A university group that studies animal navigation needs a fish-operated wheeled vehicle: a goldfish in open water steers its own tank over land. The vehicle must know where the fish is and which way it faces, then travel that way. It must not turn the tank, because the fish's bearings to the room are what is being measured.

It runs on level, dry floors and smooth paving, passes ordinary doors and lifts, and works beside people. Splashes of aquarium water are normal. Two people carry it empty between rooms, and the tank has to come off for cleaning. The group and its partner laboratories need two vehicles a year. They have general workshop access and no budget for series tooling.

| Need | Target or limit |
|---|---|
| Volume | 2 a year |
| Water and fish | 18 kg |
| Swimming space | at least 280 x 280 mm, 130 mm deep |
| Fish in view | over the whole water surface |
| Headings | 8, without turning the tank |
| Speed, fully loaded | at least 0.3 m/s |
| Spilling | none in normal starts and stops |
| Size | at most 650 x 650 x 1,200 mm high |
| Mass without water | at most 22 kg |
| Supply | 11.1 V packs, which our chargers serve; 55 W |
| Running time | 0.5 h |
| Obstacles | no travel toward a wall or person nearer than 200 mm |
| Hand stop | cuts all drives; 800 to 1,200 mm above the floor |
| Cost | about EUR 4,000 each, parts and shop work |

## Design

## What the water and the floor ask

I estimate 16.7 kg without water. With 18 kg of water and fish that makes 34.7 kg, or 340 N: 85 N on each of four wheels. A stiff frame on uneven paving can stand on two opposite wheels, so each wheel, axle and bearing is sized for 170 N.

At 5% rolling resistance the vehicle needs 17 N to keep moving. Reaching 0.39 m/s in 1.5 s adds 34.7 x 0.26 = 9 N.

## Decisions

**1. Four omni wheels, one at the middle of each side.** Two driven wheels with castors would have to turn the tank. Steered wheels would need a second motor each. Three omni wheels would do, but at the same 229 mm from the centre their support triangle's edge lies only 114 mm out. Four give 162 mm. Along a side, two wheels drive and two run on their rollers. On a diagonal all four drive.

**2. Two rows of 13 rollers in each 150 mm wheel.** One row leaves gaps between its rollers. With an odd count, a second row turned by 180 degrees lies half a pitch on and fills them, so one carrier serves both rows. The polyurethane rollers are barrels, 17.5 mm across, on brass bushes and 3 mm steel pins. Two solid nylon halves trap the pins. Six M3 screws at 50 mm radius clamp the seam near the rim, where a sideways push tries to open it.

**3. A 12 V gearmotor for each wheel.** Two wheels share the 17 N at 75 mm radius: 0.64 N m each, and 0.98 N m while accelerating. The motor is rated at 1 N m and 50 rpm, and the bridges' 2.4 A limit allows 2.4 N m. A wheel straight on the motor's 6 mm shaft, even with only 28 mm overhang, would bend it with 170 x 28 / 21.2 = 225 MPa and load the gearbox's bush. So the wheel gets its own axle, and an Oldham coupling keeps bending and misalignment away from the motor.

**4. An 8 mm axle in two 608 bearings.** Their centres are 26.3 mm apart in one bore, and the outer roller row stands 54.9 mm beyond the outer bearing.
- Outer bearing: 170 x (1 + 54.9 / 26.3) = 525 N against 1,370 N static, a safety of 2.6.
- Axle at that bearing: 170 x 54.9 / 50.1 = 186 MPa, reversed at every turn. I take hardened 420 stainless: at about 1,500 MPa strength it bears some 600 MPa reversed, or 300 MPa with a notch factor of 2.
- All four axles end inside their hubs. Tips that stood 28 mm out of the wheels could catch a shin.

**5. A frame of perforated robot-kit channel.** A welded frame needs a jig, and machining after welding to line up four bearing bores. At two a year and EUR 4,000 I prefer 38.1 mm aluminium channel, whose 19.05 mm hole grid already places spigots and screws. Four lengths of 342.9 mm, laid as a pinwheel, make a 381 mm square. The lower square holds bearings and motors, the upper one the tank. Four 95 mm posts leave 59.2 mm between the equipment floor and the upper channels, so the 55 mm supply box slides out sideways.

**6. A cemented acrylic tank, 320 mm square inside.** Water 145 mm deep is 14.8 litres; 18 kg stands 176 mm deep. Pressure then bends a wall, taken as a cantilever, with only 0.24 MPa. The 15 mm walls serve wide cement joints and knocks, and cost mass: the tank weighs 7.9 kg. Its front and rear walls stand over the channels. Four screw heads enter blind holes under it by 2.5 mm, so a bump can't shift it, yet it lifts off without tools.

The water sloshes near 1.5 Hz. The 1.5 s ramp lasts about two of those periods and tilts the surface by 160 x 0.26 / 9.81 = 4 mm at the wall. The rim is 94 mm above the fullest level.

**7. A camera 908 mm above the floor.** A camera at the side can't measure how far off the fish is. From above, a 60 degree webcam sees 0.346 of its distance to each side across its short image axis. The full 18 kg brings the water to 520 mm below the lens: 520 x 0.346 = 180 mm, and the farther wall is 162 mm from the lens. From 60 mm lower, about 2 mm along that wall would fall outside the picture. This sets the mast at 870 mm. The mast is held at the equipment floor and again at the upper frame.

**8. A lidar on top.** Low on the base, wheels and posts would shadow it. On the head one scanner sees all round, but only in a plane about 1.11 m up, so it doesn't save the cost of several sensors below it.

**9. Two supplies and a stop relay.** The 11.1 V, 5.2 Ah pack feeds the motors. An 11.1 V power bank of 2.6 Ah, with a 5 V converter in its case, feeds computer, camera and lidar, so a motor's surge can't reset them. The usual 3.7 V one would need a USB charger. A latching button on the head, or a watchdog 0.5 s after the computer's heartbeat ends, drops one relay that feeds all four bridges. Its rest contact then puts a resistor across their supply, and the rolling motors brake through it.

**10. Leads that unplug.** Two cables run down the mast in a conduit, pass the deck through a sealed window and hang in drip loops before they reach the supply box. Its sockets are keyed and latching. Motor leads drop through a grommet in the equipment floor. Inside the head, spare loops let the lid come out with its boards plugged in.

## How each family is made

- Channels, posts, mast and mast angles: sawn 6063 profile, then drilled, tapped or milled.
- Bearing blocks, corner connectors, camera arm: milled 6061.
- Hubs, bushes, sleeves, standoffs, collars, spacers: turned.
- Axles: turned, flats milled, hardened and ground.
- Equipment floor and deck: routed 5 mm ABS, flat, with the deck's countersinks added after.
- Motor brackets, face plates, battery strap: laser-cut 5052, bent where needed.
- Boxes, lids, wheel carriers: printed PA12, which needs no tool and allows bosses, hooks and close windows.
- Camera holder and power bank clips: printed PETG.
- Rollers: turned and bored from polyurethane rod. Moulded rubber would need a tool, for which the brief leaves no budget at 208 a year.
- Tank: routed acrylic panels.
- Lid rests, deck mat and foam pads: laser-cut sheet.
- Ramp plate, which isn't in the model that follows: sawn from 3 mm 5052 sheet, with both ends bevelled thin so that they are no lip themselves.
- Driver board: etched FR4.
- Bought: motors, couplings, bearings, pins, screws, lidar, computer, webcam, batteries, bridge modules, switches and connectors.

## Order of assembly and service

1. Cement the tank and leak-test it.
2. Fit bearings and connectors in the lower channels and join the square.
3. Fit axles, spacers, collars, couplings and motors.
4. Lay the equipment floor on; screw posts and mast to it from below.
5. Lower the upper square with its deck over the mast and screw it down.
6. Fit camera, head, lidar and cables; seal the mast's window.
7. Slide in the finished supply box from the left, screw it from below and plug it in.
8. Lock the wheels on their axles, set the tank on its pegs and fill it.

To remove the supply box, unplug it, take out its four screws and take off the left wheel.

## Check against the brief

- **Volume:** met without a mould. The grip of the polyurethane rollers is to be tested.
- **Water and fish, 18 kg:** to be tested; bearing and axle are sized for 170 N a wheel.
- **Swimming space:** met, 320 x 320 mm and 145 mm deep against 280 x 280 and 130 mm.
- **Fish in view:** met up to the full 18 kg, 180 mm against 162 mm, if the camera hangs level to within 1.5 degrees.
- **Headings:** 8 by layout; to be tested. The motors have no encoders, so the computer must hold the tank's bearing by the lidar's scans; that control is still to be worked out.
- **Speed:** to be tested; 0.39 m/s at the motors' rated point, and an estimated 0.32 m/s with 9 V at the motors.
- **Spilling:** to be tested.
- **Splashes:** not shown. Deck, mat and sealed window shield the supply box, but the head's fan grille and cable window are open, and so is the 7 mm screwdriver hole in its roof, which needs a plug. A splash test must decide whether the other two need hoods.
- **Size:** met against 650 and 1,200 mm. 499 mm over the wheel bolts, at most 540 mm from the left wheel's bolts to the power bank's lead, 1,120 mm high. Through a door at 45 degrees the deck takes 619 mm, less than an ordinary opening of 700 mm or more.
- **Mass:** estimated at 16.7 kg, or 8.4 kg for each of two carriers; to be weighed.
- **Supply:** both packs are 11.1 V. With a converter taken as 90% efficient, power is estimated at 4 A x 11.1 V + 8 W / 0.9 = 53.3 W; to be measured. The distance sensors asked for below have 1.7 W left.
- **Running time:** 0.5 h met by estimate, 5.2 Ah / 4 A = 1.3 h for the motors. The power bank lasts 2.6 Ah x 11.1 V / (8.9 + 1.7) W = 2.7 h, with the sensors' share counted in.
- **Obstacles:** to be tested for walls. Missed for anything lower than about 1.11 m, such as a chair or a small child. Distance sensors must watch all sides from the floor up to the lidar's plane; their number, reach, power and cost are to be worked out. They aren't in the model that follows, and it can't be released without them.
- **Hand stop:** height met, 1,044 mm within 800 to 1,200 mm; the cut-off is to be tested.
- **Cost:** not costed; parts, shop hours and the missing sensors must be added up against EUR 4,000 before release. Kit channel, sawn profile, stock bearings, flat sheet and printed boxes serve it.

Weak spots:
- There is no brake that holds it at rest, only its gearheads, so it belongs on level ground. After a stop the vehicle runs out against them and the brake resistor. Run-out and slosh are to be tested, and they set the resistor's value.
- A push at the button's height can tip it, if the wheels hold: 340 x 162 / 1,044 = 53 N on a diagonal when full, and about 25 N when empty. What push it must stand is to be agreed with the group; more asks for wheels farther out or ballast low down.
- On two opposite wheels it has no drive along their axles. If the frame doesn't twist enough to keep four wheels down on paving, one pair needs a pivot.
- A wheel running sideways meets a lip on a 17.5 mm roller. A 3 mm lip asks for about 98 N, and two motors push with 64 N at most, so it needs a run-up. I estimate that such a lip also springs the carriers' seam open by 0.8 mm, which is to be tested. For doors and lifts a loose ramp plate goes with each vehicle, no steeper than 1 in 10 and long enough to bridge a lift's sill gap: climbing it asks for 170 / 10 = 17 N beyond the 17 N of rolling, and on a diagonal four motors push with 4 x 13.3 x 0.707 = 38 N at rated torque. The vehicle must be set down at 45 degrees to the sill before the run, so that two wheels climb together and none that drives is lifted. They then run 324 mm apart, and the plate is 450 mm wide.

design.py (build123d, millimetres) builds the pieces and their assembly, and ends with product, the parts list, where each made piece names the folder of its shop programs. Its other words: bodies: what moves as one, the first standing still; joins: how the copies of a body hold; joints: a tree, each at 0 in the pose drawn; holds_by: the pair that keeps a setting, or hand, or load; rolls: how it runs on the floor; cables: drawn only; order: each copy with the way it comes from, and how far; show: about six seconds of the product at work; along: threaded on before the wire is fixed; carries: the load of its use; yearly: how many are made in a year; spec: the ratings, loads, sizes and flows of such a product; drives: what moves each axis; tools: tool points with their payload. Part 1 of 3:

FILE: design.py
"""Fish operated vehicle: an omni-wheel base that carries a goldfish's tank, with a camera, computer and lidar on a mast."""
from math import cos, radians, sin, sqrt, tan

from build123d import *


UP = (Align.CENTER, Align.CENTER, Align.MIN)
DOWN = (Align.CENTER, Align.CENTER, Align.MAX)
CUT = Mode.SUBTRACT
SIDES = ("front", "right", "rear", "left")
CLEAR = {2.5: 2.9, 3: 3.4, 4: 4.5, 5: 5.5}  # clearance holes by thread
SINK_D = 6.8  # countersink for ISO 10642 M3
PILOT_D, PILOT_DEPTH = 2.3, 10  # for 2.9 tapping screws in plastic
LEAD_IN, EDGE = 0.5, 0.3

# Channel: 1.5 inch robot kit section, with the 0.770 and 1.5 inch hub patterns that clear 6-32 or M3 screws
PITCH, BIG_HOLES = 19.05, 17
CHANNEL, CHANNEL_WALL, CHANNEL_R, CHANNEL_ROOT_R = 2 * PITCH, 2.3, 2, 0.5
CHANNEL_LEN = (BIG_HOLES + 1) * PITCH
INSIDE = CHANNEL - 2 * CHANNEL_WALL
BIG_D, SMALL_D, HUB_CIRCLE = 12.7, 3.6, 19.56
BETWEEN = INSIDE - 0.2  # what goes between the flanges; its screws draw them in
SPIGOT_D, SPIGOT_LEN = BIG_D - 0.1, 2  # centres a piece in a large hole
NEAR, FAR = HUB_CIRCLE / 2 * cos(radians(45)), PITCH * cos(radians(45))
RAIL = CHANNEL_LEN / 2  # from the vehicle's centre to a channel's centre line
INNER_FACE, OUTER_FACE = RAIL - PITCH, RAIL + PITCH
END_HOLE = PITCH - FAR
CONNECTOR_T, CONNECTOR_BOSS_D, CONNECTOR_BOSS_H, CONNECTOR_CORNER, CONNECTOR_BORE = 11, 26, 2, 1, 8
M3_DEPTH = 7
STANDOFF_D = 6

# Omni wheel
WHEEL_D, ROLLERS, ROW_GAP = 150, 13, 21
ROLLER_D, ROLLER_LEN, ROLLER_EDGE, ROLLER_BORE = 17.5, 18, 0.8, 4.8
ROLLER_R = (WHEEL_D - ROLLER_D) / 2
BUSH_D, BUSH_BORE, BUSH_LEN = 5, 3.1, 18.6
PIN_D, PIN_LEN, PIN_PLAY = 3, 28, 0.4
CARRIER_T, WINDOW, LUG_R, LUG_CIRCLE_R = 5.5, 19.2, 7.5, 65
ROW_SCREW_R, SCREWS_A_SIDE, NUT_POCKET_AF, NUT_POCKET_DEPTH = 50, 3, 5.8, 3.4
DOWEL_R, DOWEL_D, DOWEL_H, DOWEL_PLAY = 36, 4, 2.5, 0.2
PLATE_R, PLATE_T = 56.5, 1.5
BOLTS, BOLT_CIRCLE, WHEEL_BORE = 6, 47.6, 32
WHEEL_AT = 229  # from the vehicle's centre to the wheel's middle plane
WHEEL_HALF = ROW_GAP / 2 + CARRIER_T + PLATE_T
HUB_BOSS_D, HUB_FLANGE_D, HUB_PILOT_D, HUB_NOSE, HUB_SCREW_AT = 28, 58, WHEEL_BORE - 0.3, 2, 6
HUB_FLANGE_T = ROW_GAP - 2 * CARRIER_T

# Drive, measured along the axle from the vehicle's centre
AXLE_Z = WHEEL_D / 2
BEARING_BORE, BEARING_D, BEARING_W, BEARING_RING_D = 8, 22, 7, 12.5  # 608 with seals, 1370 N static
SEAT_D, SLEEVE_D, SLEEVE_BORE, SLEEVE_LEN = BEARING_D - 0.01, BEARING_D - 0.1, 19, BETWEEN - 2 * BEARING_W
BLOCK_W, BLOCK_CORNER, BLOCK_HOLES = 28, 7, (2 * (PITCH - FAR), 2 * FAR)
AXLE_D, AXLE_BORE, SPACER_BORE, FLAT = BEARING_BORE - 0.01, 8.03, 8.1, 0.5  # the axle slides through both bearings
AXLE_FROM, AXLE_LEN, PUSH_BORE = 135, 90, 6.5
AXLE_END_FLAT, AXLE_HUB_FLAT, HUB_BORE_DEPTH = 17, 10, 34
HUB_FROM, SPACER_FROM = OUTER_FACE + 3, RAIL + BETWEEN / 2
SPACER_LEN = HUB_FROM - SPACER_FROM
COLLAR_D, COLLAR_LEN, NOSE_D, NOSE_LEN = 16, 8, 11, 3
COUPLING_D, COUPLING_HUB, DISC_T, TENON_W, TENON_H = 20, 9, 7, 5, 3  # Oldham coupling
COUPLING_SCREW_AT = (DISC_T + COUPLING_HUB) / 2
GEARBOX_D, GEARBOX_LEN, CAN_D, CAN_LEN, CAP_LEN, MOTOR_OFFSET = 37, 26.5, 34.6, 31, 5, 7  # 37 mm gearmotor
MOTOR_BOLT_CIRCLE, MOTOR_BOLT_DEPTH = 31, 4  # six M3
MOTOR_BOSS_D, MOTOR_BOSS_LEN, SHAFT_D, SHAFT_BORE, SHAFT_LEN = 12, 6, 6, 6.03, 22
BRACKET_T, BRACKET_R, BRACKET_SPAN, BRACKET_W, BRACKET_DEPTH, BRACKET_TOP, BRACKET_H = 3, 4, 58, 106, 48, 16, 42
BRACKET_HOLES, BRACKET_PILOT_D = (2 * (2 * PITCH + NEAR), 2 * NEAR), MOTOR_BOSS_D + 0.3
MOTOR_FACE = INNER_FACE - BRACKET_DEPTH

# Tiers
FLOOR_Z, FLOOR_W, SHEET_T = AXLE_Z + PITCH, 388, 5
FLOOR_TOP = FLOOR_Z + SHEET_T
PROFILE, PROFILE_R, PROFILE_HOLE_D = 20, 1.5, 4.2  # 20 x 20 profile, slot 6
SLOT_W, SLOT_LIP, SLOT_INNER_W, SLOT_CORE, SLOT_WEB = 6.2, 1.8, 11, 7.8, 1.1
POST_LEN, M5_DEPTH = 95, 16
POST_BUSH_D, POST_BUSH_T = 16, 1.5
WEB_Z = FLOOR_TOP + POST_LEN
DECK_Z = WEB_Z + CHANNEL_WALL
UPPER_Z = DECK_Z - PITCH
DECK_W, DECK_CLIP, DECK_SCREW_AT, MAT_T = 480, 42, 4.5 * PITCH, 0.5
MAT_Z = DECK_Z + SHEET_T

# Tank
TANK_W, TANK_H, TANK_WALL, TANK_FLOOR, TANK_X = 350, 280, 15, 10, -17
TANK_Z, TANK_INSIDE, WALL_H = MAT_Z + MAT_T, TANK_W - 2 * TANK_WALL, TANK_H - TANK_FLOOR
REST_W, REST_T, REST_BELOW_RIM = 15, 8, 25
PEG_SPACING, PEG_SEAT_D, PEG_SEAT_DEPTH = (2 * (4 * PITCH + NEAR), 2 * (RAIL - NEAR)), 8, 3.5
WATER_DEPTH = 145
FISH_AT = (12, -140, 47)  # its nose, from the middle of the tank's floor
FISH_ROWS = [(-98, 7, 25, 6), (-86, 3, 25, 10), (-68, -3, 30, 18), (-48, -7, 33, 22), (-28, -8, 29, 22), (-12, -7, 16, 16), (0, -3, 4, 6)]  # x, belly, back, width
FISH_FINS = [[(-92, 10), (-104, 2), (-116, -20), (-124, -22), (-115, 8), (-123, 38), (-108, 28), (-92, 22)],
             [(-88, 20), (-80, 34), (-54, 50), (-42, 28)], [(-70, 2), (-74, -18), (-60, -28), (-50, -2)], [(-84, 8), (-93, -12), (-76, 4)]]
FISH_PADDLES = [(-22, 0), (-34, 20), (-42, 20), (-34, 0), (-42, -20), (-34, -20)]

# Mast
MAST_Y, MAST_LEN = -PITCH, 870
MAST_TOP = FLOOR_TOP + MAST_LEN
MAST_WINDOW, NOTCH_W, NOTCH_TO, WINDOW_R = PROFILE + 0.6, 12, 16.4, 1.6
MAST_CABLE_D, MAST_CABLE_AT = 4.5, (NOTCH_TO - 3.1, 2.5)
SEAL_W, SEAL_TO, SEAL_H, SEAL_RISE = 25, 20, 4, 28
ANGLE_LEG, ANGLE_T, ANGLE_LEN, ANGLE_SCREW_AT = 25, 5, 24, 16
ANGLE_HOLE_AT = PITCH + NEAR
CONDUIT_D, CONDUIT_ROOT_D, CONDUIT_BORE, CONDUIT_PITCH, CONDUIT_RIBS, CONDUIT_Z, CONDUIT_MITRE = 20, 17.4, 15, 4, 151, 240, 50
CONDUIT_OFF = PROFILE / 2 + sqrt((CONDUIT_D / 2) ** 2 - (SLOT_W / 2) ** 2)
TIE_Z, TIE_W, TIE_T = (490, 760), 4.6, 1
TAPE_Z, TAPE_LEN, TAPE_T = 772, 80, 2
LOW_TAPE_Z, LOW_TAPE_LEN, LOW_TAPE_T = 270, 44, 0.4
ARM_Z, ARM_H, ARM_T, ARM_REBATE, ARM_TAIL, CAMERA_REACH = 945, 12, 6, 1, 14, 190
HOLDER_W, HOLDER_T, HOLDER_HIGH, HOLDER_SCREWS, HOLDER_PIVOT, HOLDER_EYE, HOLDER_EYE_D, HOLDER_SLIT = 22, 5, 25, 12, -13, 18, 4.5, 3
CAMERA_L, CAMERA_W, CAMERA_H, CAMERA_OFF, CAMERA_LUG_T, CAMERA_LUG_R = 70, 31, 19, -24, 10, 4.5
ARM_Y, ARM_SEAT = PROFILE / 2 - ARM_REBATE, PROFILE + 0.2

# Computer box, from the middle of its underside
HEAD_X, HEAD_Y, HEAD_H, HEAD_WALL, HEAD_R = 80, 170, 110, 3, 5
CORNER_BOSS, LIP_H, LIP_T, LIP_PLAY = 7, 2, 1.6, 0.3
SOCKET_H, SOCKET_PLAY, HEAD_FLOOR, ACCESS_D = 12, 0.5, 6, 7
LIDAR_Y, LIDAR_D, LIDAR_BASE_H, LIDAR_H, LIDAR_SCREWS = -44, 76, 18, 41, 40
PI_L, PI_W, PI_HOLES, PI_EDGE, PCB_T = 85, 56, (58, 49), 3.5, 1.6  # single-board computer, M2.5 on 58 x 49
FAN_AT, PI_SPACER, ADAPTER_AT = (39, 70), 20, (-37, 36)
PI_SCREWS = [(FAN_AT[0] + a * PI_HOLES[0] / 2, FAN_AT[1] + b * PI_HOLES[1] / 2) for a in (-1, 1) for b in (-1, 1)]
FAN_W, FAN_T, FAN_HOLES, FAN_BORE, FAN_PAD, GRILLE_SLOT, GRILLE_PITCH = 30, 7, 24, 27, 5, 2.4, 4
USB_W, USB_T, USB_DEPTH, USB_GRIP, USB_LEVELS, USB_Y = 12, 4.5, 9, 22, (4, 12.4), 1  # USB A
CONTACT_GRIP = 0.03  # a socket's springs close on its plug
HEAD_WINDOW_D, HEAD_WINDOW_Z = 18, 62
SLACK_X, SLACK_Z = (10, 30), 12  # where the loops of spare lead hang
STOP_AT, STOP_D, STOP_DEPTH, STOP_COLLAR_D, STOP_COLLAR_H, STOP_CAP_D, STOP_CAP_H, STOP_STEM_D, STOP_TRAVEL = (45, 75), 16, 28, 24, 6, 29, 10, 12, 4  # for a 16.2 hole
FLOOR_HOLES = [(a * LIDAR_SCREWS / 2, LIDAR_Y + b * LIDAR_SCREWS / 2) for a in (-1, 1) for b in (-1, 1)]
CABLE_HOLES = [(LIDAR_SCREWS / 2, s * (LIDAR_SCREWS / 2 - LIDAR_Y)) for s in (1, -1)]
BANK_L, BANK_T, BANK_H, BANK_X, BANK_Z = 138, 24, 66, 10, 14
CLIP_W, CLIP_BACK, CLIP_T, CLIP_LOW_LIP, CLIP_TOP_LIP, CLIP_AT, CLIP_SCREWS, CLIP_PLAY = 12, 3, 2.4, 24, 4, 24, (30, 54), 0.5
BANK_STOP_H, BANK_STOP_T, BANK_STOP_HOOK = 24, 3, 12
PAD_W, PAD_L, PAD_T = 30, 40, 5
PAD_GAP = CLIP_BACK + CLIP_PLAY  # squeezes a pad by 30%

# Grey box, from the middle of its underside. It is screwed from below; unplugged, and with the left wheel off, it slides out between the tiers.
BOX_AT, BOX_X, BOX_Y, BOX_H, BOX_WALL, BOX_FLOOR, BOX_R, BOX_LID_T = (-78, -50), 140, 170, 52, 2.4, 3, 4, 3
BOX_SCREWS = [(-50, -74), (8, -74), (8, 74), (50, 74)]  # clear of the motors below
BOSS_D, BOSS_H, LID_RIB_H = 7, 8, 5
INSERT_D, INSERT_LEN, INSERT_BOSS_D = 5, 8, 10  # the hole for a stock heat-set M4, whose knurl melts into its wall
BATTERY_AT, BATTERY_W, BATTERY_L, BATTERY_H, RIB_T = (-29, -22), 56, 70, 38, 2.4
STRAP_T, STRAP_R, STRAP_W, STRAP_SPAN, STRAP_FOOT, STRAP_SCREWS = 1.5, 1.5, 20, 71, 15, 94
BOARD_AT, BOARD_X, BOARD_Y, BOARD_HOLES, BOARD_HOLE_D, BOARD_R = (40, 0), 54, 136, (46, 128), 3.2, 2
MODULE_W, MODULE_L, MODULE_ROWS, MODULE_PINS, PIN_PITCH, STRIP_H = 15.2, 17.8, 12.7, 7, 2.54, 2.5  # H-bridge module on two pin strips
# Latching sockets on the board's edge (Micro-Fit 3.0; Mini-Fit Jr for the panel): columns, rows, pitch, width, height, depth, and how far the plug stands out
PORTS = {"Motor": (2, 1, 3, 9.7, 4.4, 9.9, 8), "Command": (5, 2, 3, 18.7, 7.4, 9.9, 8), "Stop": (2, 2, 3, 9.7, 7.4, 9.9, 8), "Panel": (2, 2, 4.2, 9.6, 10, 12.8, 11)}
PORTS_Y = {"Motor": (-55, -36, -17, 2), "Command": (19,), "Stop": (37,), "Panel": (52,)}
PORT_PEGS, PORT_PEG_D = {"Motor": [(-4.6, 0)], "Command": [(-4.6, -3.85), (-4.6, 3.85)], "Stop": [(-4.6, 0)], "Panel": [(-6.6, 0)]}, 3
PANEL_PIN_ROWS, POWER_PIN_D = (13.9, 19.4), 1.8  # behind the panel socket's mouth
PORT_MOUTH, PORT_BACK, PORT_PLAY, PORT_ROOM, PORT_KEY = BOARD_X / 2 + 1.5, 4, 0.1, 0.4, 0.9
RAMP_H, RAMP_AT, LATCH_W, LATCH_T, LATCH_GAP = 0.6, 3, 3, 1, 0.8
XT_AT, XT_L, XT_W, XT_H, XT_PITCH, XT_PLUG_H, XT_WALL = (-22, 52.5), 10.2, 5.2, 10.7, 5, 6, 0.6  # XT30 for the battery
GROMMET_AT, GROMMET_HOLE_D, GROMMET_BORE, GROMMET_D, GROMMET_BEAD_D, GROMMET_LIP = (24, 22), 20, 16, 25, 21.4, 2  # passes a motor's plug

# Switch, fuse and charging socket sit in large holes of the upper rear channel, facing outward under the deck's edge
SWITCH_X, FUSE_X, JACK_X = -7 * PITCH, -5 * PITCH, -3 * PITCH
PANEL_D, PANEL_THREAD, BEZEL_D, BEZEL_H, SWITCH_DEPTH, FUSE_DEPTH, JACK_DEPTH, TAB_LEN, TAB_AT = 12, 11, 15, 3, 22, 24, 15, 5, 3
JACK_BORE = 5.6  # for a 5.5 x 2.1 plug

# Standard parts, by thread: head diameter and height, key
BUTTON = {3: (5.7, 1.65, 2), 4: (7.6, 2.2, 2.5), 5: (9.5, 2.75, 3)}
PAN = {2.5: (5, 2.1), 2.9: (5.5, 2.4)}
NUT = {3: (5.5, 2.4), 5: (8, 4.7), 12: (18, 6), 16: (24, 8)}
LOCK_NUT_H = {3: 4}


def polar(r, angle):
    return r * cos(radians(angle)), r * sin(radians(angle))


def corners(x, y):
    return [(a * x / 2, b * y / 2) for a in (-1, 1) for b in (-1, 1)]


def break_circles(part, diameter, size=LEAD_IN, at=None):
    """Chamfers the round edges of one diameter, or only those at the heights given."""
    edges = [e for e in part.edges().filter_by(GeomType.CIRCLE) if abs(2 * e.radius - diameter) < 1e-3]
    chamfer([e for e in edges if at is None or any(abs(e.arc_center.Z - z) < 1e-3 for z in at)], size)


def radial_thread(d, z):
    """A set screw's hole from the axis outward along +y."""
    with Locations(Plane((0, 0, z), z_dir=(0, 1, 0))):
        Cylinder(d / 2, HUB_BOSS_D, align=UP, mode=CUT)


def countersink():
    Cone(CLEAR[3] / 2, SINK_D / 2, (SINK_D - CLEAR[3]) / 2, align=DOWN, mode=CUT)


# ---------------------------------------------------------------- frame
BIG_AT = [(k - BIG_HOLES // 2) * PITCH for k in range(BIG_HOLES)]
SMALL_GROUP = [*corners(2 * NEAR, 2 * NEAR), *corners(2 * FAR, 2 * FAR), (0, HUB_CIRCLE / 2), (0, -HUB_CIRCLE / 2), (PITCH / 2, 0)]
SMALL_AT = [(BIG_AT[0] - PITCH / 2, 0), *((x + a, b) for x in BIG_AT for a, b in SMALL_GROUP)]
MAST_ALONG = MAST_Y - PITCH  # the mast's place along its channel
MAST_WEB_BIG = [x for x in BIG_AT if abs(x - MAST_ALONG) > 1]
MAST_WEB_SMALL = [p for p in SMALL_AT if abs(p[0] - MAST_ALONG) > FAR + 1]
CHANNEL_SECTION = [(-PITCH, -PITCH, 0), (-INSIDE / 2, -PITCH, 0), (-INSIDE / 2, INSIDE / 2, CHANNEL_ROOT_R), (INSIDE / 2, INSIDE / 2, CHANNEL_ROOT_R),
                   (INSIDE / 2, -PITCH, 0), (PITCH, -PITCH, 0), (PITCH, PITCH, CHANNEL_R), (-PITCH, PITCH, CHANNEL_R)]


def outline(points):
    """A face through corners (x, y, radius)."""
    with BuildSketch(mode=Mode.PRIVATE) as face:
        with BuildLine():
            Polyline([p[:2] for p in points], close=True)
        make_face()
        for radius in {p[2] for p in points} - {0}:
            fillet([v for v in face.vertices() if any(abs(v.X - x) + abs(v.Y - y) < 1e-6 for x, y, r in points if r == radius)], radius)
    return face.sketch


def hole_pattern(big, small):
    """The holes in one face of a channel."""
    return Sketch([Pos(x, 0) * Face(Wire.make_circle(BIG_D / 2)) for x in big] + [Pos(p) * Face(Wire.make_circle(SMALL_D / 2)) for p in small])


def mast_window():
    """The mast's way through web, deck and mat, with a notch for the cables on the outer (+x) side."""
    with BuildSketch(mode=Mode.PRIVATE) as window:
        Rectangle(MAST_WINDOW, MAST_WINDOW)
        Rectangle(NOTCH_TO, NOTCH_W, align=(Align.MIN, Align.CENTER))
        fillet(window.vertices(), WINDOW_R)
    return window.sketch


def drilled_channel(web_big, web_small):
    section = Plane.YZ * outline(CHANNEL_SECTION)
    flange_holes, web_holes = Plane.XZ * hole_pattern(BIG_AT, SMALL_AT), hole_pattern(web_big, web_small)
    with BuildPart() as part:
        extrude(section, CHANNEL_LEN / 2, both=True)
        extrude(Pos(0, -CHANNEL, 0) * flange_holes, 2 * CHANNEL, dir=(0, 1, 0), mode=CUT)
        extrude(web_holes, CHANNEL, mode=CUT)
    return part.part


def make_channel():
    """Open downward. Its -x end butts on the next channel's side."""
    return drilled_channel(BIG_AT, SMALL_AT)


def make_mast_channel():
    channel, window = drilled_channel(MAST_WEB_BIG, MAST_WEB_SMALL), Pos(MAST_ALONG, 0) * Rot(0, 0, -90) * mast_window()
    with BuildPart() as part:
        add(channel)
        extrude(window, CHANNEL, mode=CUT)
    return part.part


CONNECTOR_SIDE_HOLES = [(y, END_HOLE) for y in (-FAR, FAR)]


def connector_outline():
    with BuildSketch(mode=Mode.PRIVATE) as plate:
        Rectangle(BETWEEN, BETWEEN)
        chamfer(plate.vertices(), CONNECTOR_CORNER)
    return plate.sketch


def make_corner_connector():
    """Sits in a channel's end. Its spigot enters a large hole of the next channel, and its boss bears there, clear of the standoffs' screw heads."""
    plate = Pos(0, 0, CONNECTOR_BOSS_H) * connector_outline()
    with BuildPart() as part:
        extrude(plate, CONNECTOR_T - CONNECTOR_BOSS_H)
        chamfer(part.edges().group_by(Axis.Z)[-1], LEAD_IN)
        Cylinder(CONNECTOR_BOSS_D / 2, CONNECTOR_BOSS_H, align=UP)
        Cylinder(SPIGOT_D / 2, SPIGOT_LEN, align=DOWN)
        break_circles(part, SPIGOT_D, at=[-SPIGOT_LEN])
        Hole(CONNECTOR_BORE / 2)
        with Locations(corners(2 * NEAR, 2 * NEAR)):
            Hole(3 / 2)
        with Locations([Plane((s * BETWEEN / 2, y, z), z_dir=(s, 0, 0)) for s in (-1, 1) for y, z in CONNECTOR_SIDE_HOLES]):
            Cylinder(3 / 2, M3_DEPTH, align=DOWN, mode=CUT)
    return part.part


def make_standoff():
    with BuildPart() as part:
        Cylinder(STANDOFF_D / 2, BETWEEN)
        chamfer(part.edges().filter_by(GeomType.CIRCLE), EDGE)
        with Locations(Plane((0, 0, BETWEEN / 2)), Plane((0, 0, -BETWEEN / 2), z_dir=(0, 0, -1))):
            Cylinder(3 / 2, M3_DEPTH, align=DOWN, mode=CUT)
    return part.part


def profile_section():
    """Corners (x, y, radius) of the slotted profile."""
    half, core = PROFILE / 2, SLOT_CORE / 2
    slot = [(half, SLOT_W / 2), (half - SLOT_LIP, SLOT_W / 2), (half - SLOT_LIP, SLOT_INNER_W / 2), (SLOT_INNER_W / 2 + SLOT_WEB, SLOT_INNER_W / 2), (core, core - SLOT_WEB)]
    side = [*((x, -y, 0) for x, y in slot), *((x, y, 0) for x, y in reversed(slot)), (half, half, PROFILE_R)]
    return [(x * c - y * s, x * s + y * c, r) for c, s in ((1, 0), (0, 1), (-1, 0), (0, -1)) for x, y, r in side]


def slotted_profile(length):
    section = outline(profile_section())
    with BuildPart() as part:
        extrude(section, length)
        Hole(PROFILE_HOLE_D / 2)
        with Locations(Plane((0, 0, length)), Plane((0, 0, 0), z_dir=(0, 0, -1))):
            Cylinder(5 / 2, M5_DEPTH, align=DOWN, mode=CUT)
    return part.part


def make_post():
    return slotted_profile(POST_LEN)


def make_mast():
    return slotted_profile(MAST_LEN)


def make_post_bush():
    """Centres a post's screw in a channel's large hole."""
    with BuildPart() as part:
        Cylinder(POST_BUSH_D / 2, POST_BUSH_T, align=UP)
        Cylinder(SPIGOT_D / 2, SPIGOT_LEN, align=DOWN)
        break_circles(part, SPIGOT_D, EDGE, [-SPIGOT_LEN])
        Hole(CLEAR[5] / 2)
    return part.part


POSTS_AT = corners(2 * RAIL, 2 * RAIL)
MAST_AT = (RAIL, MAST_Y)
DECK_SCREWS = corners(2 * RAIL, 2 * DECK_SCREW_AT)
TANK_PEGS = corners(*PEG_SPACING)  # the deck's front and rear screws, whose heads stand up into the tank's floor
ANGLE_SCREWS = [(RAIL + a, MAST_Y + b) for a, b in corners(2 * NEAR, 2 * ANGLE_HOLE_AT)]
BOX_BOLTS = [(BOX_AT[0] + x, BOX_AT[1] + y) for x, y in BOX_SCREWS]


def make_equipment_floor():
    with BuildPart() as part:
        with BuildSketch():
            RectangleRounded(FLOOR_W, FLOOR_W, 2)
            with Locations(*POSTS_AT, MAST_AT):
                Circle(CLEAR[5] / 2, mode=CUT)
            with Locations(BOX_BOLTS):
                Circle(CLEAR[4] / 2, mode=CUT)
            with Locations(GROMMET_AT):
                Circle(GROMMET_HOLE_D / 2, mode=CUT)
        extrude(amount=SHEET_T)
    return part.part


def deck_outline():
    window = Pos(MAST_AT) * mast_window()
    with BuildSketch(mode=Mode.PRIVATE) as deck:
        Rectangle(DECK_W, DECK_W)
        chamfer(deck.vertices(), DECK_CLIP)
        add(window, mode=CUT)
    return deck.sketch


def make_deck():
    sheet = deck_outline()
    with BuildPart() as part:
        extrude(sheet, SHEET_T)
        with Locations(POSTS_AT):
            Hole((POST_BUSH_D + 1) / 2)
        with Locations(TANK_PEGS):
            Hole(CLEAR[3] / 2)
        with Locations([(x, y, SHEET_T) for x, y in DECK_SCREWS + ANGLE_SCREWS]):
            CounterSinkHole(CLEAR[3] / 2, SINK_D / 2, counter_sink_angle=90)
    return part.part


def make_deck_mat():
    """Beds the tank and gives the camera a plain ground. It folds back off the deck's screws."""
    sheet = deck_outline()
    with BuildPart() as part:
        extrude(sheet, MAT_T)
        with Locations(TANK_PEGS):
            Hole(PEG_SEAT_D / 2)
    return part.part


# ---------------------------------------------------------------- wheel
ROLLER_ANGLES = [-90 + k * 360 / ROLLERS for k in range(ROLLERS)]
BOLT_AT = [polar(BOLT_CIRCLE / 2, 90 + k * 360 / BOLTS) for k in range(BOLTS)]
ROW_SCREWS = [polar(ROW_SCREW_R, k * 360 / SCREWS_A_SIDE) for k in range(SCREWS_A_SIDE)]
ROW_NUTS = [(-x, y) for x, y in ROW_SCREWS]
DOWELS = [polar(DOWEL_R, a) for a in (45, 225)]
ROLLER_SEATS = [Rot(0, 0, a) * Pos(ROLLER_R, 0, 0) * Rot(-90, 0, 0) for a in ROLLER_ANGLES]


def make_roller():
    """A barrel whose outline is an arc of the wheel's rim."""
    end = sqrt((WHEEL_D / 2) ** 2 - (ROLLER_LEN / 2) ** 2) - ROLLER_R
    with BuildPart() as part:
        with BuildSketch(Plane.XZ) as section:
            with BuildLine():
                ThreePointArc((end, -ROLLER_LEN / 2), (ROLLER_D / 2, 0), (end, ROLLER_LEN / 2))
                Polyline((end, ROLLER_LEN / 2), (ROLLER_BORE / 2, ROLLER_LEN / 2), (ROLLER_BORE / 2, -ROLLER_LEN / 2), (end, -ROLLER_LEN / 2))
            make_face()
            fillet(section.vertices().group_by(Axis.X)[-1], ROLLER_EDGE)
        revolve(axis=Axis.Z)
    return part.part


def make_roller_bush():
    with BuildPart() as part:
        Cylinder(BUSH_D / 2, BUSH_LEN)
        chamfer(part.edges().filter_by(GeomType.CIRCLE), EDGE)
        Hole(BUSH_BORE / 2)
    return part.part


def make_carrier_half():
    """Two of these, face to face and located by each other's dowels, trap a row's pins. 
    With an odd count, the second row turned half round fills the first row's gaps."""
    with BuildPart() as part:
        with BuildSketch(Plane.XZ):
            with Locations((LUG_CIRCLE_R, 0)):
                Circle(LUG_R)
            split(bisect_by=Plane.XZ, keep=Keep.BOTTOM)
            with Locations((WHEEL_BORE / 2, 0)):
                Rectangle(LUG_CIRCLE_R - WHEEL_BORE / 2, CARRIER_T, align=Align.MIN)
        revolve(axis=Axis.Z)
        break_circles(part, WHEEL_BORE)
        with PolarLocations(PLATE_R, ROLLERS, start_angle=ROLLER_ANGLES[0]):
            Box(2 * ROLLER_D, WINDOW, 4 * LUG_R, align=(Align.MIN, Align.CENTER, Align.CENTER), mode=CUT)
        with Locations(ROLLER_SEATS):
            Cylinder((PIN_D + 0.04) / 2, PIN_LEN + PIN_PLAY, mode=CUT)
        with Locations(BOLT_AT):
            Hole(CLEAR[5] / 2)
        with Locations(ROW_SCREWS + ROW_NUTS):
            Hole(CLEAR[3] / 2)
        with Locations([(x, y, CARRIER_T) for x, y in ROW_SCREWS]):
            countersink()
        with BuildSketch(Plane.XY.offset(CARRIER_T)):
            with Locations(ROW_NUTS):
                RegularPolygon(NUT_POCKET_AF / 2, 6, major_radius=False)
        extrude(amount=-NUT_POCKET_DEPTH, mode=CUT)
        with Locations(DOWELS):
            Cylinder(DOWEL_D / 2, DOWEL_H, align=DOWN)
        break_circles(part, DOWEL_D, at=[-DOWEL_H])
        with Locations([(-x, y) for x, y in DOWELS]):
            Cylinder((DOWEL_D + DOWEL_PLAY) / 2, DOWEL_H + LEAD_IN, align=UP, mode=CUT)
    return part.part


def make_face_plate():
    with BuildPart() as part:
        with BuildSketch():
            RegularPolygon(PLATE_R, ROLLERS, major_radius=False, rotation=90)
            Circle(WHEEL_BORE / 2, mode=CUT)
            with Locations(BOLT_AT):
                Circle(CLEAR[5] / 2, mode=CUT)
        extrude(amount=PLATE_T)
    return part.part


HUB_BOSS_LEN = WHEEL_AT - WHEEL_HALF - HUB_FROM
HUB_FLANGE_AT = WHEEL_AT - HUB_FLANGE_T / 2 - HUB_FROM
HUB_LEN = HUB_FLANGE_AT + HUB_FLANGE_T + HUB_NOSE


def make_hub():
    """Its flange spaces the two rows, and its pilots centre them. The axle can be pushed out through the small bore."""
    with BuildPart() as part:
        Cylinder(HUB_BOSS_D / 2, HUB_BOSS_LEN, align=UP)
        with Locations((0, 0, HUB_BOSS_LEN)):
            Cylinder(HUB_PILOT_D / 2, HUB_LEN - HUB_BOSS_LEN, align=UP)
        with Locations((0, 0, HUB_FLANGE_AT)):
            Cylinder(HUB_FLANGE_D / 2, HUB_FLANGE_T, align=UP)
        Hole(PUSH_BORE / 2)
        Cylinder(AXLE_BORE / 2, HUB_BORE_DEPTH, align=UP, mode=CUT)
        with Locations((0, 0, HUB_BORE_DEPTH)):
            Cone(AXLE_BORE / 2, 0, AXLE_BORE / 2 / tan(radians(118 / 2)), align=UP, mode=CUT)
        break_circles(part, HUB_BOSS_D, at=[0])
        break_circles(part, HUB_PILOT_D, at=[HUB_BOSS_LEN, HUB_LEN])
        break_circles(part, HUB_FLANGE_D)
        break_circles(part, AXLE_BORE, EDGE, [0])
        break_circles(part, PUSH_BORE, EDGE, [HUB_LEN])
        with Locations(BOLT_AT):
            Hole(CLEAR[5] / 2)
        radial_thread(5, HUB_SCREW_AT)
    return part.part


# ---------------------------------------------------------------- drive
HUB_FLAT_AT = HUB_FROM + HUB_SCREW_AT - AXLE_FROM


def make_axle():
    """Hardened, since the overhung wheel bends it with 190 MPa when two wheels carry the full vehicle. It ends inside the hub."""
    with BuildPart() as part:
        Cylinder(AXLE_D / 2, AXLE_LEN, align=UP)
        chamfer(part.edges().filter_by(GeomType.CIRCLE), LEAD_IN)
        for middle, flat in ((0, 2 * AXLE_END_FLAT), (HUB_FLAT_AT, AXLE_HUB_FLAT)):
            with Locations((0, AXLE_D - FLAT, middle)):
                Box(AXLE_D, AXLE_D, flat, mode=CUT)
    return part.part


def block_outline():
    with BuildSketch(mode=Mode.PRIVATE) as shape:
        Rectangle(BLOCK_W, INSIDE)
        chamfer(shape.vertices(), BLOCK_CORNER)
    return shape.sketch


def make_bearing_block():
    """Stands against the channel's web and ties its flanges, which keep both bearings in their one bore. Its corners clear the mast's screw."""
    shape = block_outline()
    with BuildPart() as part:
        extrude(shape, BETWEEN / 2, both=True)
        Hole(SEAT_D / 2)
        chamfer(part.faces().filter_by(Axis.Z).edges(), LEAD_IN)
        with Locations([Plane((x, y, s * BETWEEN / 2), z_dir=(0, 0, s)) for s in (-1, 1) for x, y in corners(*BLOCK_HOLES)]):
            Cylinder(3 / 2, M3_DEPTH, align=DOWN, mode=CUT)
    return part.part


def make_bearing_sleeve():
    """Spaces the bearings' outer rings."""
    with BuildPart() as part:
        Cylinder(SLEEVE_D / 2, SLEEVE_LEN)
        break_circles(part, SLEEVE_D, EDGE)
        Hole(SLEEVE_BORE / 2)
    return part.part


def make_axle_spacer():
    """Reaches through the channel's flange to the bearing's inner ring."""
    with BuildPart() as part:
        Cylinder(NOSE_D / 2, SPACER_LEN, align=UP)
        Hole(SPACER_BORE / 2)
    return part.part


def make_collar():
    """Its nose bears on the bearing's inner ring only."""
    with BuildPart() as part:
        Cylinder(COLLAR_D / 2, COLLAR_LEN, align=UP)
        chamfer(part.edges().filter_by(GeomType.CIRCLE), LEAD_IN)
        Cylinder(NOSE_D / 2, COLLAR_LEN + NOSE_LEN, align=UP)
        Hole(AXLE_BORE / 2)
        break_circles(part, AXLE_BORE, EDGE, [0])
        radial_thread(4, COLLAR_LEN / 2)
    return part.part


def make_coupling_hub(bore, turn):
    """Half of the Oldham coupling. The origin is in the face that carries its tenon."""
    with BuildPart() as part:
        with BuildSketch():
            Circle(COUPLING_D / 2)
            Rectangle(COUPLING_D, TENON_W, rotation=turn, mode=Mode.INTERSECT)
        extrude(amount=-TENON_H)
        Cylinder(COUPLING_D / 2, COUPLING_HUB, align=UP)
        Hole(bore / 2)
        for diameter, size in ((COUPLING_D, LEAD_IN), (bore, EDGE)):
            break_circles(part, diameter, size, [COUPLING_HUB])
        radial_thread(5, COUPLING_HUB / 2)
    return part.part


def make_coupling_disc():
    """Slides on both hubs' tenons, so that neither the bracket's errors nor the axle's bending load the gearbox's bush."""
    with BuildPart() as part:
        Cylinder(COUPLING_D / 2, DISC_T)
        for side, turn in ((1, 0), (-1, 90)):
            with Locations((0, 0, side * DISC_T / 2)):
                Box(COUPLING_D, TENON_W, 2 * TENON_H, rotation=(0, 0, turn), mode=CUT)
    return part.part


MOTOR_THREADS = [(x, y - MOTOR_OFFSET) for x, y in (polar(MOTOR_BOLT_CIRCLE / 2, -60 * k) for k in range(6))]
MOTOR_SCREWS = MOTOR_THREADS[:4]


def hat_section(span, height, end, thickness, radius):
    """A bent strip with a foot on each side, lying on y = 0; span and height are its inside."""
    leg, outside = span / 2, radius + thickness
    half = [(leg, height, radius), (leg, 0, outside), (end, 0, 0), (end, thickness, 0), (leg + thickness, thickness, radius), (leg + thickness, height + thickness, outside)]
    return outline(half + [(-x, y, r) for x, y, r in reversed(half)])


def make_motor_bracket():
    """The origin is where the axle leaves the channel's inner flange; y is up and z points inward.
    The gearbox's boss is piloted in its crown, and four screws clock it."""
    section = Plane.XZ.offset(-BRACKET_TOP) * hat_section(BRACKET_SPAN, BRACKET_DEPTH - BRACKET_T, BRACKET_W / 2, BRACKET_T, BRACKET_R)
    with BuildPart() as part:
        extrude(section, BRACKET_H, dir=(0, -1, 0))
        Hole(BRACKET_PILOT_D / 2)
        with Locations(MOTOR_SCREWS):
            Hole(CLEAR[3] / 2)
        with Locations(corners(*BRACKET_HOLES)):
            Hole(SMALL_D / 2)
    return part.part


MOTOR_LEN = GEARBOX_LEN + CAN_LEN + CAP_LEN


def make_gearmotor():
    """The origin is on the output shaft, in the gearbox's face. Its end cap covers the terminals and grips the leads."""
    with BuildPart() as part:
        with Locations((0, -MOTOR_OFFSET)):
            Cylinder(GEARBOX_D / 2, GEARBOX_LEN, align=DOWN)
            Cylinder(CAN_D / 2, GEARBOX_LEN + CAN_LEN, align=DOWN)
            Cylinder(CAN_D / 2 - 0.5, MOTOR_LEN, align=DOWN)
            break_circles(part, CAN_D - 1, 1, [-MOTOR_LEN])
        with Locations(MOTOR_THREADS):
            Cylinder(3 / 2, MOTOR_BOLT_DEPTH, align=DOWN, mode=CUT)
        Cylinder(MOTOR_BOSS_D / 2, MOTOR_BOSS_LEN, align=UP)
        break_circles(part, MOTOR_BOSS_D, at=[MOTOR_BOSS_LEN])
        with Locations((0, 0, MOTOR_BOSS_LEN)):
            Cylinder((SHAFT_D + 0.04) / 2, 3 * MOTOR_BOSS_LEN, align=DOWN, mode=CUT)
    return part.part


def make_gearmotor_shaft():
    with BuildPart() as part:
        with Locations((0, 0, -2 * MOTOR_BOSS_LEN)):
            Cylinder(SHAFT_D / 2, SHAFT_LEN + 2 * MOTOR_BOSS_LEN, align=UP)
        break_circles(part, SHAFT_D, at=[SHAFT_LEN])
        with Locations((0, SHAFT_D - FLAT, MOTOR_BOSS_LEN + 1)):
            Box(SHAFT_D, SHAFT_D, SHAFT_LEN, align=UP, mode=CUT)
    return part.part


def make_bearing_outer_ring():
    with BuildPart() as part:
        Cylinder(BEARING_D / 2, BEARING_W, align=UP)
        break_circles(part, BEARING_D, EDGE)
        Hole((BEARING_RING_D + 0.1) / 2)
    return part.part


def make_bearing_inner_ring():
    with BuildPart() as part:
        Cylinder(BEARING_RING_D / 2, BEARING_W, align=UP)
        Hole(BEARING_BORE / 2)
    return part.part


# ---------------------------------------------------------------- tank
def panel(length, width, thickness):
    with BuildPart() as part:
        Box(length, width, thickness, align=UP)
    return part.part


PEG_SEATS = [(x - TANK_X, y) for x, y in TANK_PEGS]


def make_tank_floor():
    """The panels are solvent-cemented, and the tank's outer edges are broken afterwards.
    Blind holes under the long walls take the pegs' heads, so that a bump can't shift the tank."""
    plain = panel(TANK_W, TANK_W, TANK_FLOOR)
    with BuildPart() as part:
        add(plain)
        with Locations(PEG_SEATS):
            Cylinder(PEG_SEAT_D / 2, PEG_SEAT_DEPTH, align=UP, mode=CUT)
    return part.part


def make_long_wall():
    return panel(TANK_W, WALL_H, TANK_WALL)


def make_short_wall():
    return panel(TANK_INSIDE, WALL_H, TANK_WALL)


def make_lid_rest():
    """For the cover that the operator lays on between runs, which is no part of the vehicle."""
    with BuildPart() as part:
        with BuildSketch():
            Circle(REST_W)
            Rectangle(REST_W, REST_W, align=Align.MIN, mode=Mode.INTERSECT)
        extrude(amount=REST_T)
    return part.part


def make_goldfish():
    with BuildPart() as part:
        for x, belly, back, width in FISH_ROWS:
            with BuildSketch(Plane.YZ.offset(x)):
                with Locations((0, (belly + back) / 2)):
                    Ellipse(width / 2, (back - belly) / 2)
        loft()
        for fin in FISH_FINS:
            with BuildSketch(Plane.XZ):
                Polygon(fin, align=None)
            extrude(amount=0.8, both=True)
        with BuildSketch():
            Polygon(FISH_PADDLES, align=None)
        extrude(amount=0.8, both=True)
    return part.part


def make_water():
    fish = Pos(FISH_AT) * make_goldfish()
    with BuildPart() as part:
        Box(TANK_INSIDE, TANK_INSIDE, WATER_DEPTH, align=UP)
        add(fish, mode=CUT)
    return part.part


# ---------------------------------------------------------------- mast
def make_mast_angle():
    """Its heel lies along x. The leg along +y is screwed to the channel's web, the leg along +z to the mast."""
    with BuildPart() as part:
        with BuildSketch(Plane.YZ):
            Rectangle(ANGLE_LEG, ANGLE_T, align=Align.MIN)
            Rectangle(ANGLE_T, ANGLE_LEG, align=Align.MIN)
        extrude(amount=ANGLE_LEN / 2, both=True)
        with Locations([(x, ANGLE_HOLE_AT - PROFILE / 2) for x in (-NEAR, NEAR)]):
            Hole(3 / 2)
        with Locations(Plane((0, 0, ANGLE_SCREW_AT), z_dir=(0, 1, 0))):
            Hole(CLEAR[4] / 2)
    return part.part


def make_slot_nut():
    """For slot 6. The origin is in the profile's face, and the slot runs along y."""
    half = [(2.9, -0.6), (2.9, -SLOT_LIP), (5.2, -SLOT_LIP), (5.2, -3.3), (2.9, -5.6)]
    with BuildPart() as part:
        with BuildSketch(Plane.XZ):
            Polygon(*((-x, z) for x, z in half), *reversed(half), align=None)
        extrude(amount=5, both=True)
        Hole(4 / 2)
    return part.part


ARM_END = CAMERA_REACH + HOLDER_W / 2
ARM_HOLES = [-CAMERA_REACH + s * HOLDER_SCREWS / 2 for s in (-1, 1)]


def make_camera_arm():
    """A rebate keys it square on the mast."""
    with BuildPart() as part:
        with Locations((ARM_TAIL, 0)):
            Box(ARM_END + ARM_TAIL, ARM_H, ARM_T, align=(Align.MAX, Align.CENTER, Align.MAX))
        with Locations((0, 0, -ARM_REBATE)):
            Box(ARM_SEAT, ARM_H, ARM_REBATE, align=UP, mode=CUT)
        Hole(CLEAR[4] / 2)
        with Locations([(x, 0) for x in ARM_HOLES]):
            Hole(3 / 2)
    return part.part


def make_camera_holder():
    """The webcam's lead is pressed into the eye through its slit"""
    with BuildPart() as part:
        with BuildSketch():
            with Locations((0, HOLDER_PIVOT - CAMERA_LUG_R)):
                RectangleRounded(HOLDER_W, HOLDER_HIGH - HOLDER_PIVOT + CAMERA_LUG_R, 3, align=(Align.CENTER, Align.MIN))
            with Locations((-HOLDER_SCREWS / 2, 0), (HOLDER_SCREWS / 2, 0), (0, HOLDER_PIVOT)):
                Circle(CLEAR[3] / 2, mode=CUT)
            with Locations((0, HOLDER_EYE)):
                Circle(HOLDER_EYE_D / 2, mode=CUT)
                Rectangle(HOLDER_SLIT, HOLDER_HIGH, align=(Align.CENTER, Align.MIN), mode=CUT)
        extrude(amount=HOLDER_T)
        chamfer([e for e in part.edges().filter_by(Axis.Z).group_by(Axis.Y)[-1] if abs(e.center().X) < HOLDER_SLIT], 1)
    return part.part


CAMERA_BACK = -CAMERA_LUG_R - 1


def make_webcam():
    """The origin is on its hinge, in the face of the lug. It looks along -z."""
    with BuildPart() as part:
        with BuildSketch(Plane.XY.offset(CAMERA_BACK - CAMERA_H)):
            with Locations((0, CAMERA_OFF)):
                SlotOverall(CAMERA_L, CAMERA_W, rotation=90)
        extrude(amount=CAMERA_H, taper=12)
        fillet(part.edges().group_by(Axis.Z)[0], 2)
        with Locations((0, CAMERA_OFF + 18, CAMERA_BACK - CAMERA_H)):
            Cone(7, 3, 2, align=UP, mode=CUT)
        with BuildSketch(Plane.XZ):
            Circle(CAMERA_LUG_R)
            Rectangle(2 * CAMERA_LUG_R, 1 - CAMERA_BACK, align=(Align.CENTER, Align.MAX))
            Circle(3.2 / 2, mode=CUT)
        extrude(amount=CAMERA_LUG_T)
    return part.part


def make_conduit():
    """Corrugated; its lower end is cut on the slant, toward the mast."""
    rib = [(CONDUIT_ROOT_D / 2, 0), (CONDUIT_D / 2, 0.5), (CONDUIT_D / 2, 2.7), (CONDUIT_ROOT_D / 2, 3.2)]
    top = CONDUIT_RIBS * CONDUIT_PITCH
    with BuildPart() as part:
        with BuildSketch(Plane.XZ):
            Polygon(*((r, z + k * CONDUIT_PITCH) for k in range(CONDUIT_RIBS) for r, z in rib), (CONDUIT_ROOT_D / 2, top), (CONDUIT_BORE / 2, top), (CONDUIT_BORE / 2, 0), align=None)
        revolve(axis=Axis.Z)
        split(bisect_by=Plane((-CONDUIT_D / 2, 0, 1), z_dir=(-sin(radians(CONDUIT_MITRE)), 0, cos(radians(CONDUIT_MITRE)))))
    return part.part


def make_mast_seal():
    """A bead of sealant shuts the deck's window and the mast's slots against spills, and is drawn up round the cables."""
    mast = outline(profile_section())
    with BuildPart() as part:
        with BuildSketch():
            with Locations((-SEAL_W / 2, 0)):
                RectangleRounded(SEAL_W / 2 + SEAL_TO, SEAL_W, 3, align=(Align.MIN, Align.CENTER))
        extrude(amount=SEAL_H, taper=20)
        with BuildSketch():
            with Locations((NOTCH_TO + 1, 0)):
                RectangleRounded(SLOT_INNER_W, NOTCH_W + 2, 3, align=(Align.MAX, Align.CENTER))
        extrude(amount=SEAL_RISE)
        extrude(mast, SEAL_RISE, dir=(0, 0, 1), mode=CUT)
        with Locations([(MAST_CABLE_AT[0], s * MAST_CABLE_AT[1]) for s in (-1, 1)]):
            Hole(MAST_CABLE_D / 2)
    return part.part

def band(thickness, height):
    """Runs round the mast and the conduit."""
    with BuildPart() as part:
        with BuildSketch():
            for grow, mode in ((thickness, Mode.ADD), (0, CUT)):
                half = PROFILE / 2 + grow
                add(outline([(-half, -half, PROFILE_R + grow), (CONDUIT_OFF, -half, 0), (CONDUIT_OFF, half, 0), (-half, half, PROFILE_R + grow)]), mode=mode)
                with Locations((CONDUIT_OFF, 0)):
                    Circle(CONDUIT_D / 2 + grow, mode=mode)
        extrude(amount=height)
    return part.part


def make_cable_tie():
    strap = band(TIE_T, TIE_W)
    with BuildPart() as part:
        add(strap)
        with Locations((PROFILE / 2, PROFILE / 2, TIE_W / 2)):
            Box(7, 5, TIE_W + 2, align=(Align.CENTER, Align.MIN, Align.CENTER))
    return part.part


def make_tape_wrap():
    return band(TAPE_T, TAPE_LEN)


def make_lower_tape_wrap():
    return band(LOW_TAPE_T, LOW_TAPE_LEN)


# ---------------------------------------------------------------- boxes
def lid_screws(length, width, wall):
    return corners(length - 2 * wall - CORNER_BOSS, width - 2 * wall - CORNER_BOSS)


def box_room(length, width, wall, play=0):
    """The inside of a box, less a screw boss in each corner."""
    with BuildSketch(mode=Mode.PRIVATE) as room:
        Rectangle(length - 2 * (wall + play), width - 2 * (wall + play))
        with Locations(corners(length - 2 * wall, width - 2 * wall)):
            RectangleRounded(2 * (CORNER_BOSS + play), 2 * (CORNER_BOSS + play), 3 + play, mode=CUT)
    return room.sketch


def lid(length, width, wall, radius, thickness):
    """Its lip locates it in the box's mouth."""
    outer, inner = box_room(length, width, wall, LIP_PLAY), box_room(length, width, wall, LIP_PLAY + LIP_T)
    with BuildPart() as part:
        with BuildSketch():
            RectangleRounded(length, width, radius)
        extrude(amount=thickness)
        chamfer(part.edges().group_by(Axis.Z)[-1], 1)
        extrude(outer, -LIP_H)
        extrude(inner, -LIP_H, mode=CUT)
        with Locations(lid_screws(length, width, wall)):
            Hole(CLEAR[3] / 2)
    return part.part


HEAD_BACK = Plane.YZ.offset(-HEAD_X / 2)  # the lid's outer face, toward the tank
HEAD_FRONT = Plane.YZ.offset(HEAD_X / 2)
HEAD_RIM = HEAD_X / 2 - HEAD_WALL
HEAD_MOUTH = Plane((-HEAD_RIM, 0, HEAD_H / 2), x_dir=(0, -1, 0), z_dir=(-1, 0, 0))
CLIP_HOLES = [(x, BANK_Z + z) for x in (-CLIP_AT, CLIP_AT) for z in CLIP_SCREWS]
FAN_SCREWS = [(FAN_AT[0] + a, FAN_AT[1] + b) for a, b in corners(FAN_HOLES, FAN_HOLES)]


def make_computer_box():
    room = HEAD_MOUTH * box_room(HEAD_Y, HEAD_H, HEAD_WALL)
    with BuildPart() as part:
        with BuildSketch(HEAD_MOUTH):
            RectangleRounded(HEAD_Y, HEAD_H, HEAD_R)
        extrude(amount=HEAD_WALL - HEAD_X)
        fillet(part.edges().group_by(Axis.X)[-1], 2)
        extrude(room, 2 * HEAD_RIM, dir=(1, 0, 0), mode=CUT)
        # the window for the USB leads, and the stop button's hole
        with BuildSketch(HEAD_FRONT):
            with Locations((0, HEAD_WINDOW_Z)):
                Circle(HEAD_WINDOW_D / 2)
            with Locations(STOP_AT):
                Circle((STOP_D + 0.2) / 2)
        extrude(amount=-HEAD_WALL, mode=CUT)
        break_circles(part, HEAD_WINDOW_D, 0.8)
        # a hook behind the power bank takes the push of its plug
        with BuildSketch(Plane.XY.offset(BANK_Z + (BANK_H - BANK_STOP_H) / 2)):
            wall, behind, end, root = -HEAD_Y / 2, -HEAD_Y / 2 - LIP_PLAY, BANK_X - BANK_L / 2, -CLIP_AT - CLIP_W / 2 - CLIP_PLAY
            add(outline([(root, wall, 0), (-HEAD_RIM, wall, 0), (-HEAD_RIM, behind, 0), (end - BANK_STOP_T, behind, 2), (end - BANK_STOP_T, behind - BANK_STOP_HOOK, 1),
                         (end, behind - BANK_STOP_HOOK, 1), (end, behind - BANK_STOP_T, 1), (root, behind - BANK_STOP_T, 0)]))
        extrude(amount=BANK_STOP_H, dir=(0, 0, 1))
        # socket for the mast, under a floor that is thickened up to the lid's lip
        with BuildSketch():
            RectangleRounded(PROFILE + 7, PROFILE + 7, 4)
            RectangleRounded(PROFILE + SOCKET_PLAY, PROFILE + SOCKET_PLAY, PROFILE_R, mode=CUT)
        extrude(amount=-SOCKET_H)
        chamfer(part.faces().sort_by(Axis.Z)[0].inner_wires()[0].edges(), 1)
        with Locations((HEAD_RIM, 0, HEAD_WALL)):
            Box(2 * HEAD_RIM - LIP_H - LIP_PLAY, HEAD_Y - 2 * HEAD_WALL - CORNER_BOSS, HEAD_FLOOR - HEAD_WALL, align=(Align.MAX, Align.CENTER, Align.MIN))
        Cylinder(CLEAR[5] / 2, HEAD_FLOOR, align=UP, mode=CUT)
        with BuildSketch(HEAD_MOUTH):
            with Locations(lid_screws(HEAD_Y, HEAD_H, HEAD_WALL)):
                Circle(PILOT_D / 2)
        extrude(amount=-PILOT_DEPTH, mode=CUT)
        # the holes for the driver also let the cables in and the fan's air out
        with Locations(*FLOOR_HOLES, CABLE_HOLES[0], (0, 0, HEAD_H - HEAD_WALL)):
            Cylinder(ACCESS_D / 2, HEAD_FLOOR, align=UP, mode=CUT)
        with Locations([(x, y, HEAD_H) for x, y in FLOOR_HOLES]):
            Cylinder(CLEAR[3] / 2, HEAD_WALL, align=DOWN, mode=CUT)
        with BuildSketch(Plane.XZ.offset(HEAD_Y / 2)):
            with Locations(CLIP_HOLES):
                Circle(CLEAR[3] / 2)
        extrude(amount=-HEAD_WALL, mode=CUT)
    return part.part


def make_computer_lid():
    """Carries the fan on a seat behind its grille, and the boards on their spacers."""
    plain = HEAD_MOUTH * lid(HEAD_Y, HEAD_H, HEAD_WALL, HEAD_R, HEAD_WALL)
    with BuildPart() as part:
        add(plain)
        with BuildSketch(HEAD_BACK.offset(HEAD_WALL)):
            with Locations(FAN_AT):
                RectangleRounded(FAN_W + 2, FAN_W + 2, 3)
                Circle(FAN_BORE / 2, mode=CUT)
        extrude(amount=FAN_PAD)
        with BuildSketch(HEAD_BACK.offset(HEAD_WALL + FAN_PAD)):
            with Locations(FAN_SCREWS):
                Circle(PILOT_D / 2)
        extrude(amount=1.4 - HEAD_WALL - FAN_PAD, mode=CUT)
        with BuildSketch(HEAD_BACK):
            with Locations(FAN_AT):
                with GridLocations(0, GRILLE_PITCH, 1, 6):
                    Rectangle(FAN_W, GRILLE_SLOT)
                Circle(FAN_BORE / 2 - 0.5, mode=Mode.INTERSECT)
            with Locations(*PI_SCREWS, ADAPTER_AT):
                Circle(CLEAR[2.5] / 2)
        extrude(amount=HEAD_WALL, mode=CUT)
    return part.part


def make_bank_clip():
    """The origin is on the box's wall, level with the power bank's underside. The bank slides in from the outer end, up to the box's hook."""
    gap = BANK_T + CLIP_PLAY
    with BuildPart() as part:
        with BuildSketch(Plane.YZ) as section:
            with Locations((0, -CLIP_T)):
                Rectangle(CLIP_BACK + gap + CLIP_T, BANK_H + CLIP_PLAY + 2 * CLIP_T, align=(Align.MAX, Align.MIN))
            fillet(section.vertices().group_by(Axis.X)[0], CLIP_T)
            with Locations((-CLIP_BACK, 0)):
                Rectangle(gap, BANK_H + CLIP_PLAY, align=(Align.MAX, Align.MIN), mode=CUT)
            with Locations((-CLIP_BACK, CLIP_LOW_LIP)):
                Rectangle(2 * BANK_T, BANK_H - CLIP_LOW_LIP - CLIP_TOP_LIP, align=(Align.MAX, Align.MIN), mode=CUT)
        extrude(amount=CLIP_W / 2, both=True)
        with Locations([Plane((0, -CLIP_BACK, z), z_dir=(0, -1, 0)) for z in CLIP_SCREWS]):
            countersink()
            Cylinder(CLEAR[3] / 2, CLIP_BACK, align=DOWN, mode=CUT)
    return part.part


def make_foam_pad():
    """Closed-cell EPDM sponge, 60 kPa at 30% squeeze. One presses the power bank against its clips with 70 N, the other the battery against its strap."""
    with BuildPart() as part:
        with BuildSketch():
            RectangleRounded(PAD_W, PAD_L, 3)
        extrude(amount=PAD_T)
    return part.part


STRAP_BOSSES = [(BATTERY_AT[0], BATTERY_AT[1] + s * STRAP_SCREWS / 2) for s in (-1, 1)]
BOARD_SCREWS = [*corners(*BOARD_HOLES), (BOARD_HOLES[0] / 2, sum(PORTS_Y["Motor"][2:]) / 2)]
BOARD_BOSSES = [(BOARD_AT[0] + x, BOARD_AT[1] + y) for x, y in BOARD_SCREWS]
BOSS_TOP = BOX_FLOOR + BOSS_H


def make_grey_box():
    room = Pos(0, 0, BOX_FLOOR) * box_room(BOX_X, BOX_Y, BOX_WALL)
    with BuildPart() as part:
        with BuildSketch():
            RectangleRounded(BOX_X, BOX_Y, BOX_R)
        extrude(amount=BOX_H)
        extrude(room, BOX_H, mode=CUT)
        with Locations(STRAP_BOSSES + BOARD_BOSSES):
            Cylinder(BOSS_D / 2, BOSS_TOP, align=UP)
        with Locations([(BATTERY_AT[0] + s * (BATTERY_W + RIB_T + 0.6) / 2, BATTERY_AT[1]) for s in (-1, 1)]):
            Box(RIB_T, BATTERY_L - 20, BOSS_TOP + 6, align=UP)
        with Locations(*((x, y, BOSS_TOP) for x, y in STRAP_BOSSES + BOARD_BOSSES), *((x, y, BOX_H) for x, y in lid_screws(BOX_X, BOX_Y, BOX_WALL))):
            Cylinder(PILOT_D / 2, PILOT_DEPTH - 1, align=DOWN, mode=CUT)
        with Locations(BOX_SCREWS):
            Cylinder(INSERT_BOSS_D / 2, BOSS_TOP, align=UP)
            Hole(INSERT_D / 2)
        # a close window for each socket and its plug's latch
        with BuildSketch(Plane.YZ.offset(BOX_X / 2)):
            for kind, (columns, rows, pitch, width, height, depth, length) in PORTS.items():
                with Locations([(BOARD_AT[1] + y, BOSS_TOP + PCB_T - PORT_ROOM) for y in PORTS_Y[kind]]):
                    Rectangle(width + 2 * PORT_ROOM, height + 2 * PORT_ROOM, align=(Align.CENTER, Align.MIN))
                    Rectangle(LATCH_W + 2 * PORT_ROOM, height + LATCH_GAP + LATCH_T + RAMP_H + 2 * PORT_ROOM, align=(Align.CENTER, Align.MIN))
        extrude(amount=-BOX_WALL, mode=CUT)
    return part.part


def make_grey_lid():
    plain = lid(BOX_X, BOX_Y, BOX_WALL, BOX_R, BOX_LID_T)
    with BuildPart() as part:
        add(plain)
        inset = 2 * BOX_WALL + LIP_T
        with GridLocations(BOX_X / 3, 0, 2, 1):  # ribs
            Box(RIB_T, BOX_Y - inset, LID_RIB_H, align=DOWN)
        with GridLocations(0, BOX_Y / 3, 1, 2):
            Box(BOX_X - inset, RIB_T, LID_RIB_H, align=DOWN)
    return part.part


STRAP_H, STRAP_END = PAD_GAP + BATTERY_H - BOSS_H, STRAP_SPAN / 2 + STRAP_T + STRAP_FOOT


def make_battery_strap():
    """The origin is in the plane of its feet."""
    section = Plane.XZ * hat_section(STRAP_SPAN, STRAP_H, STRAP_END, STRAP_T, STRAP_R)
    with BuildPart() as part:
        extrude(section, STRAP_W / 2, both=True)
        with GridLocations(STRAP_SCREWS, 0, 2, 1):
            Hole(CLEAR[3] / 2)
    return part.part
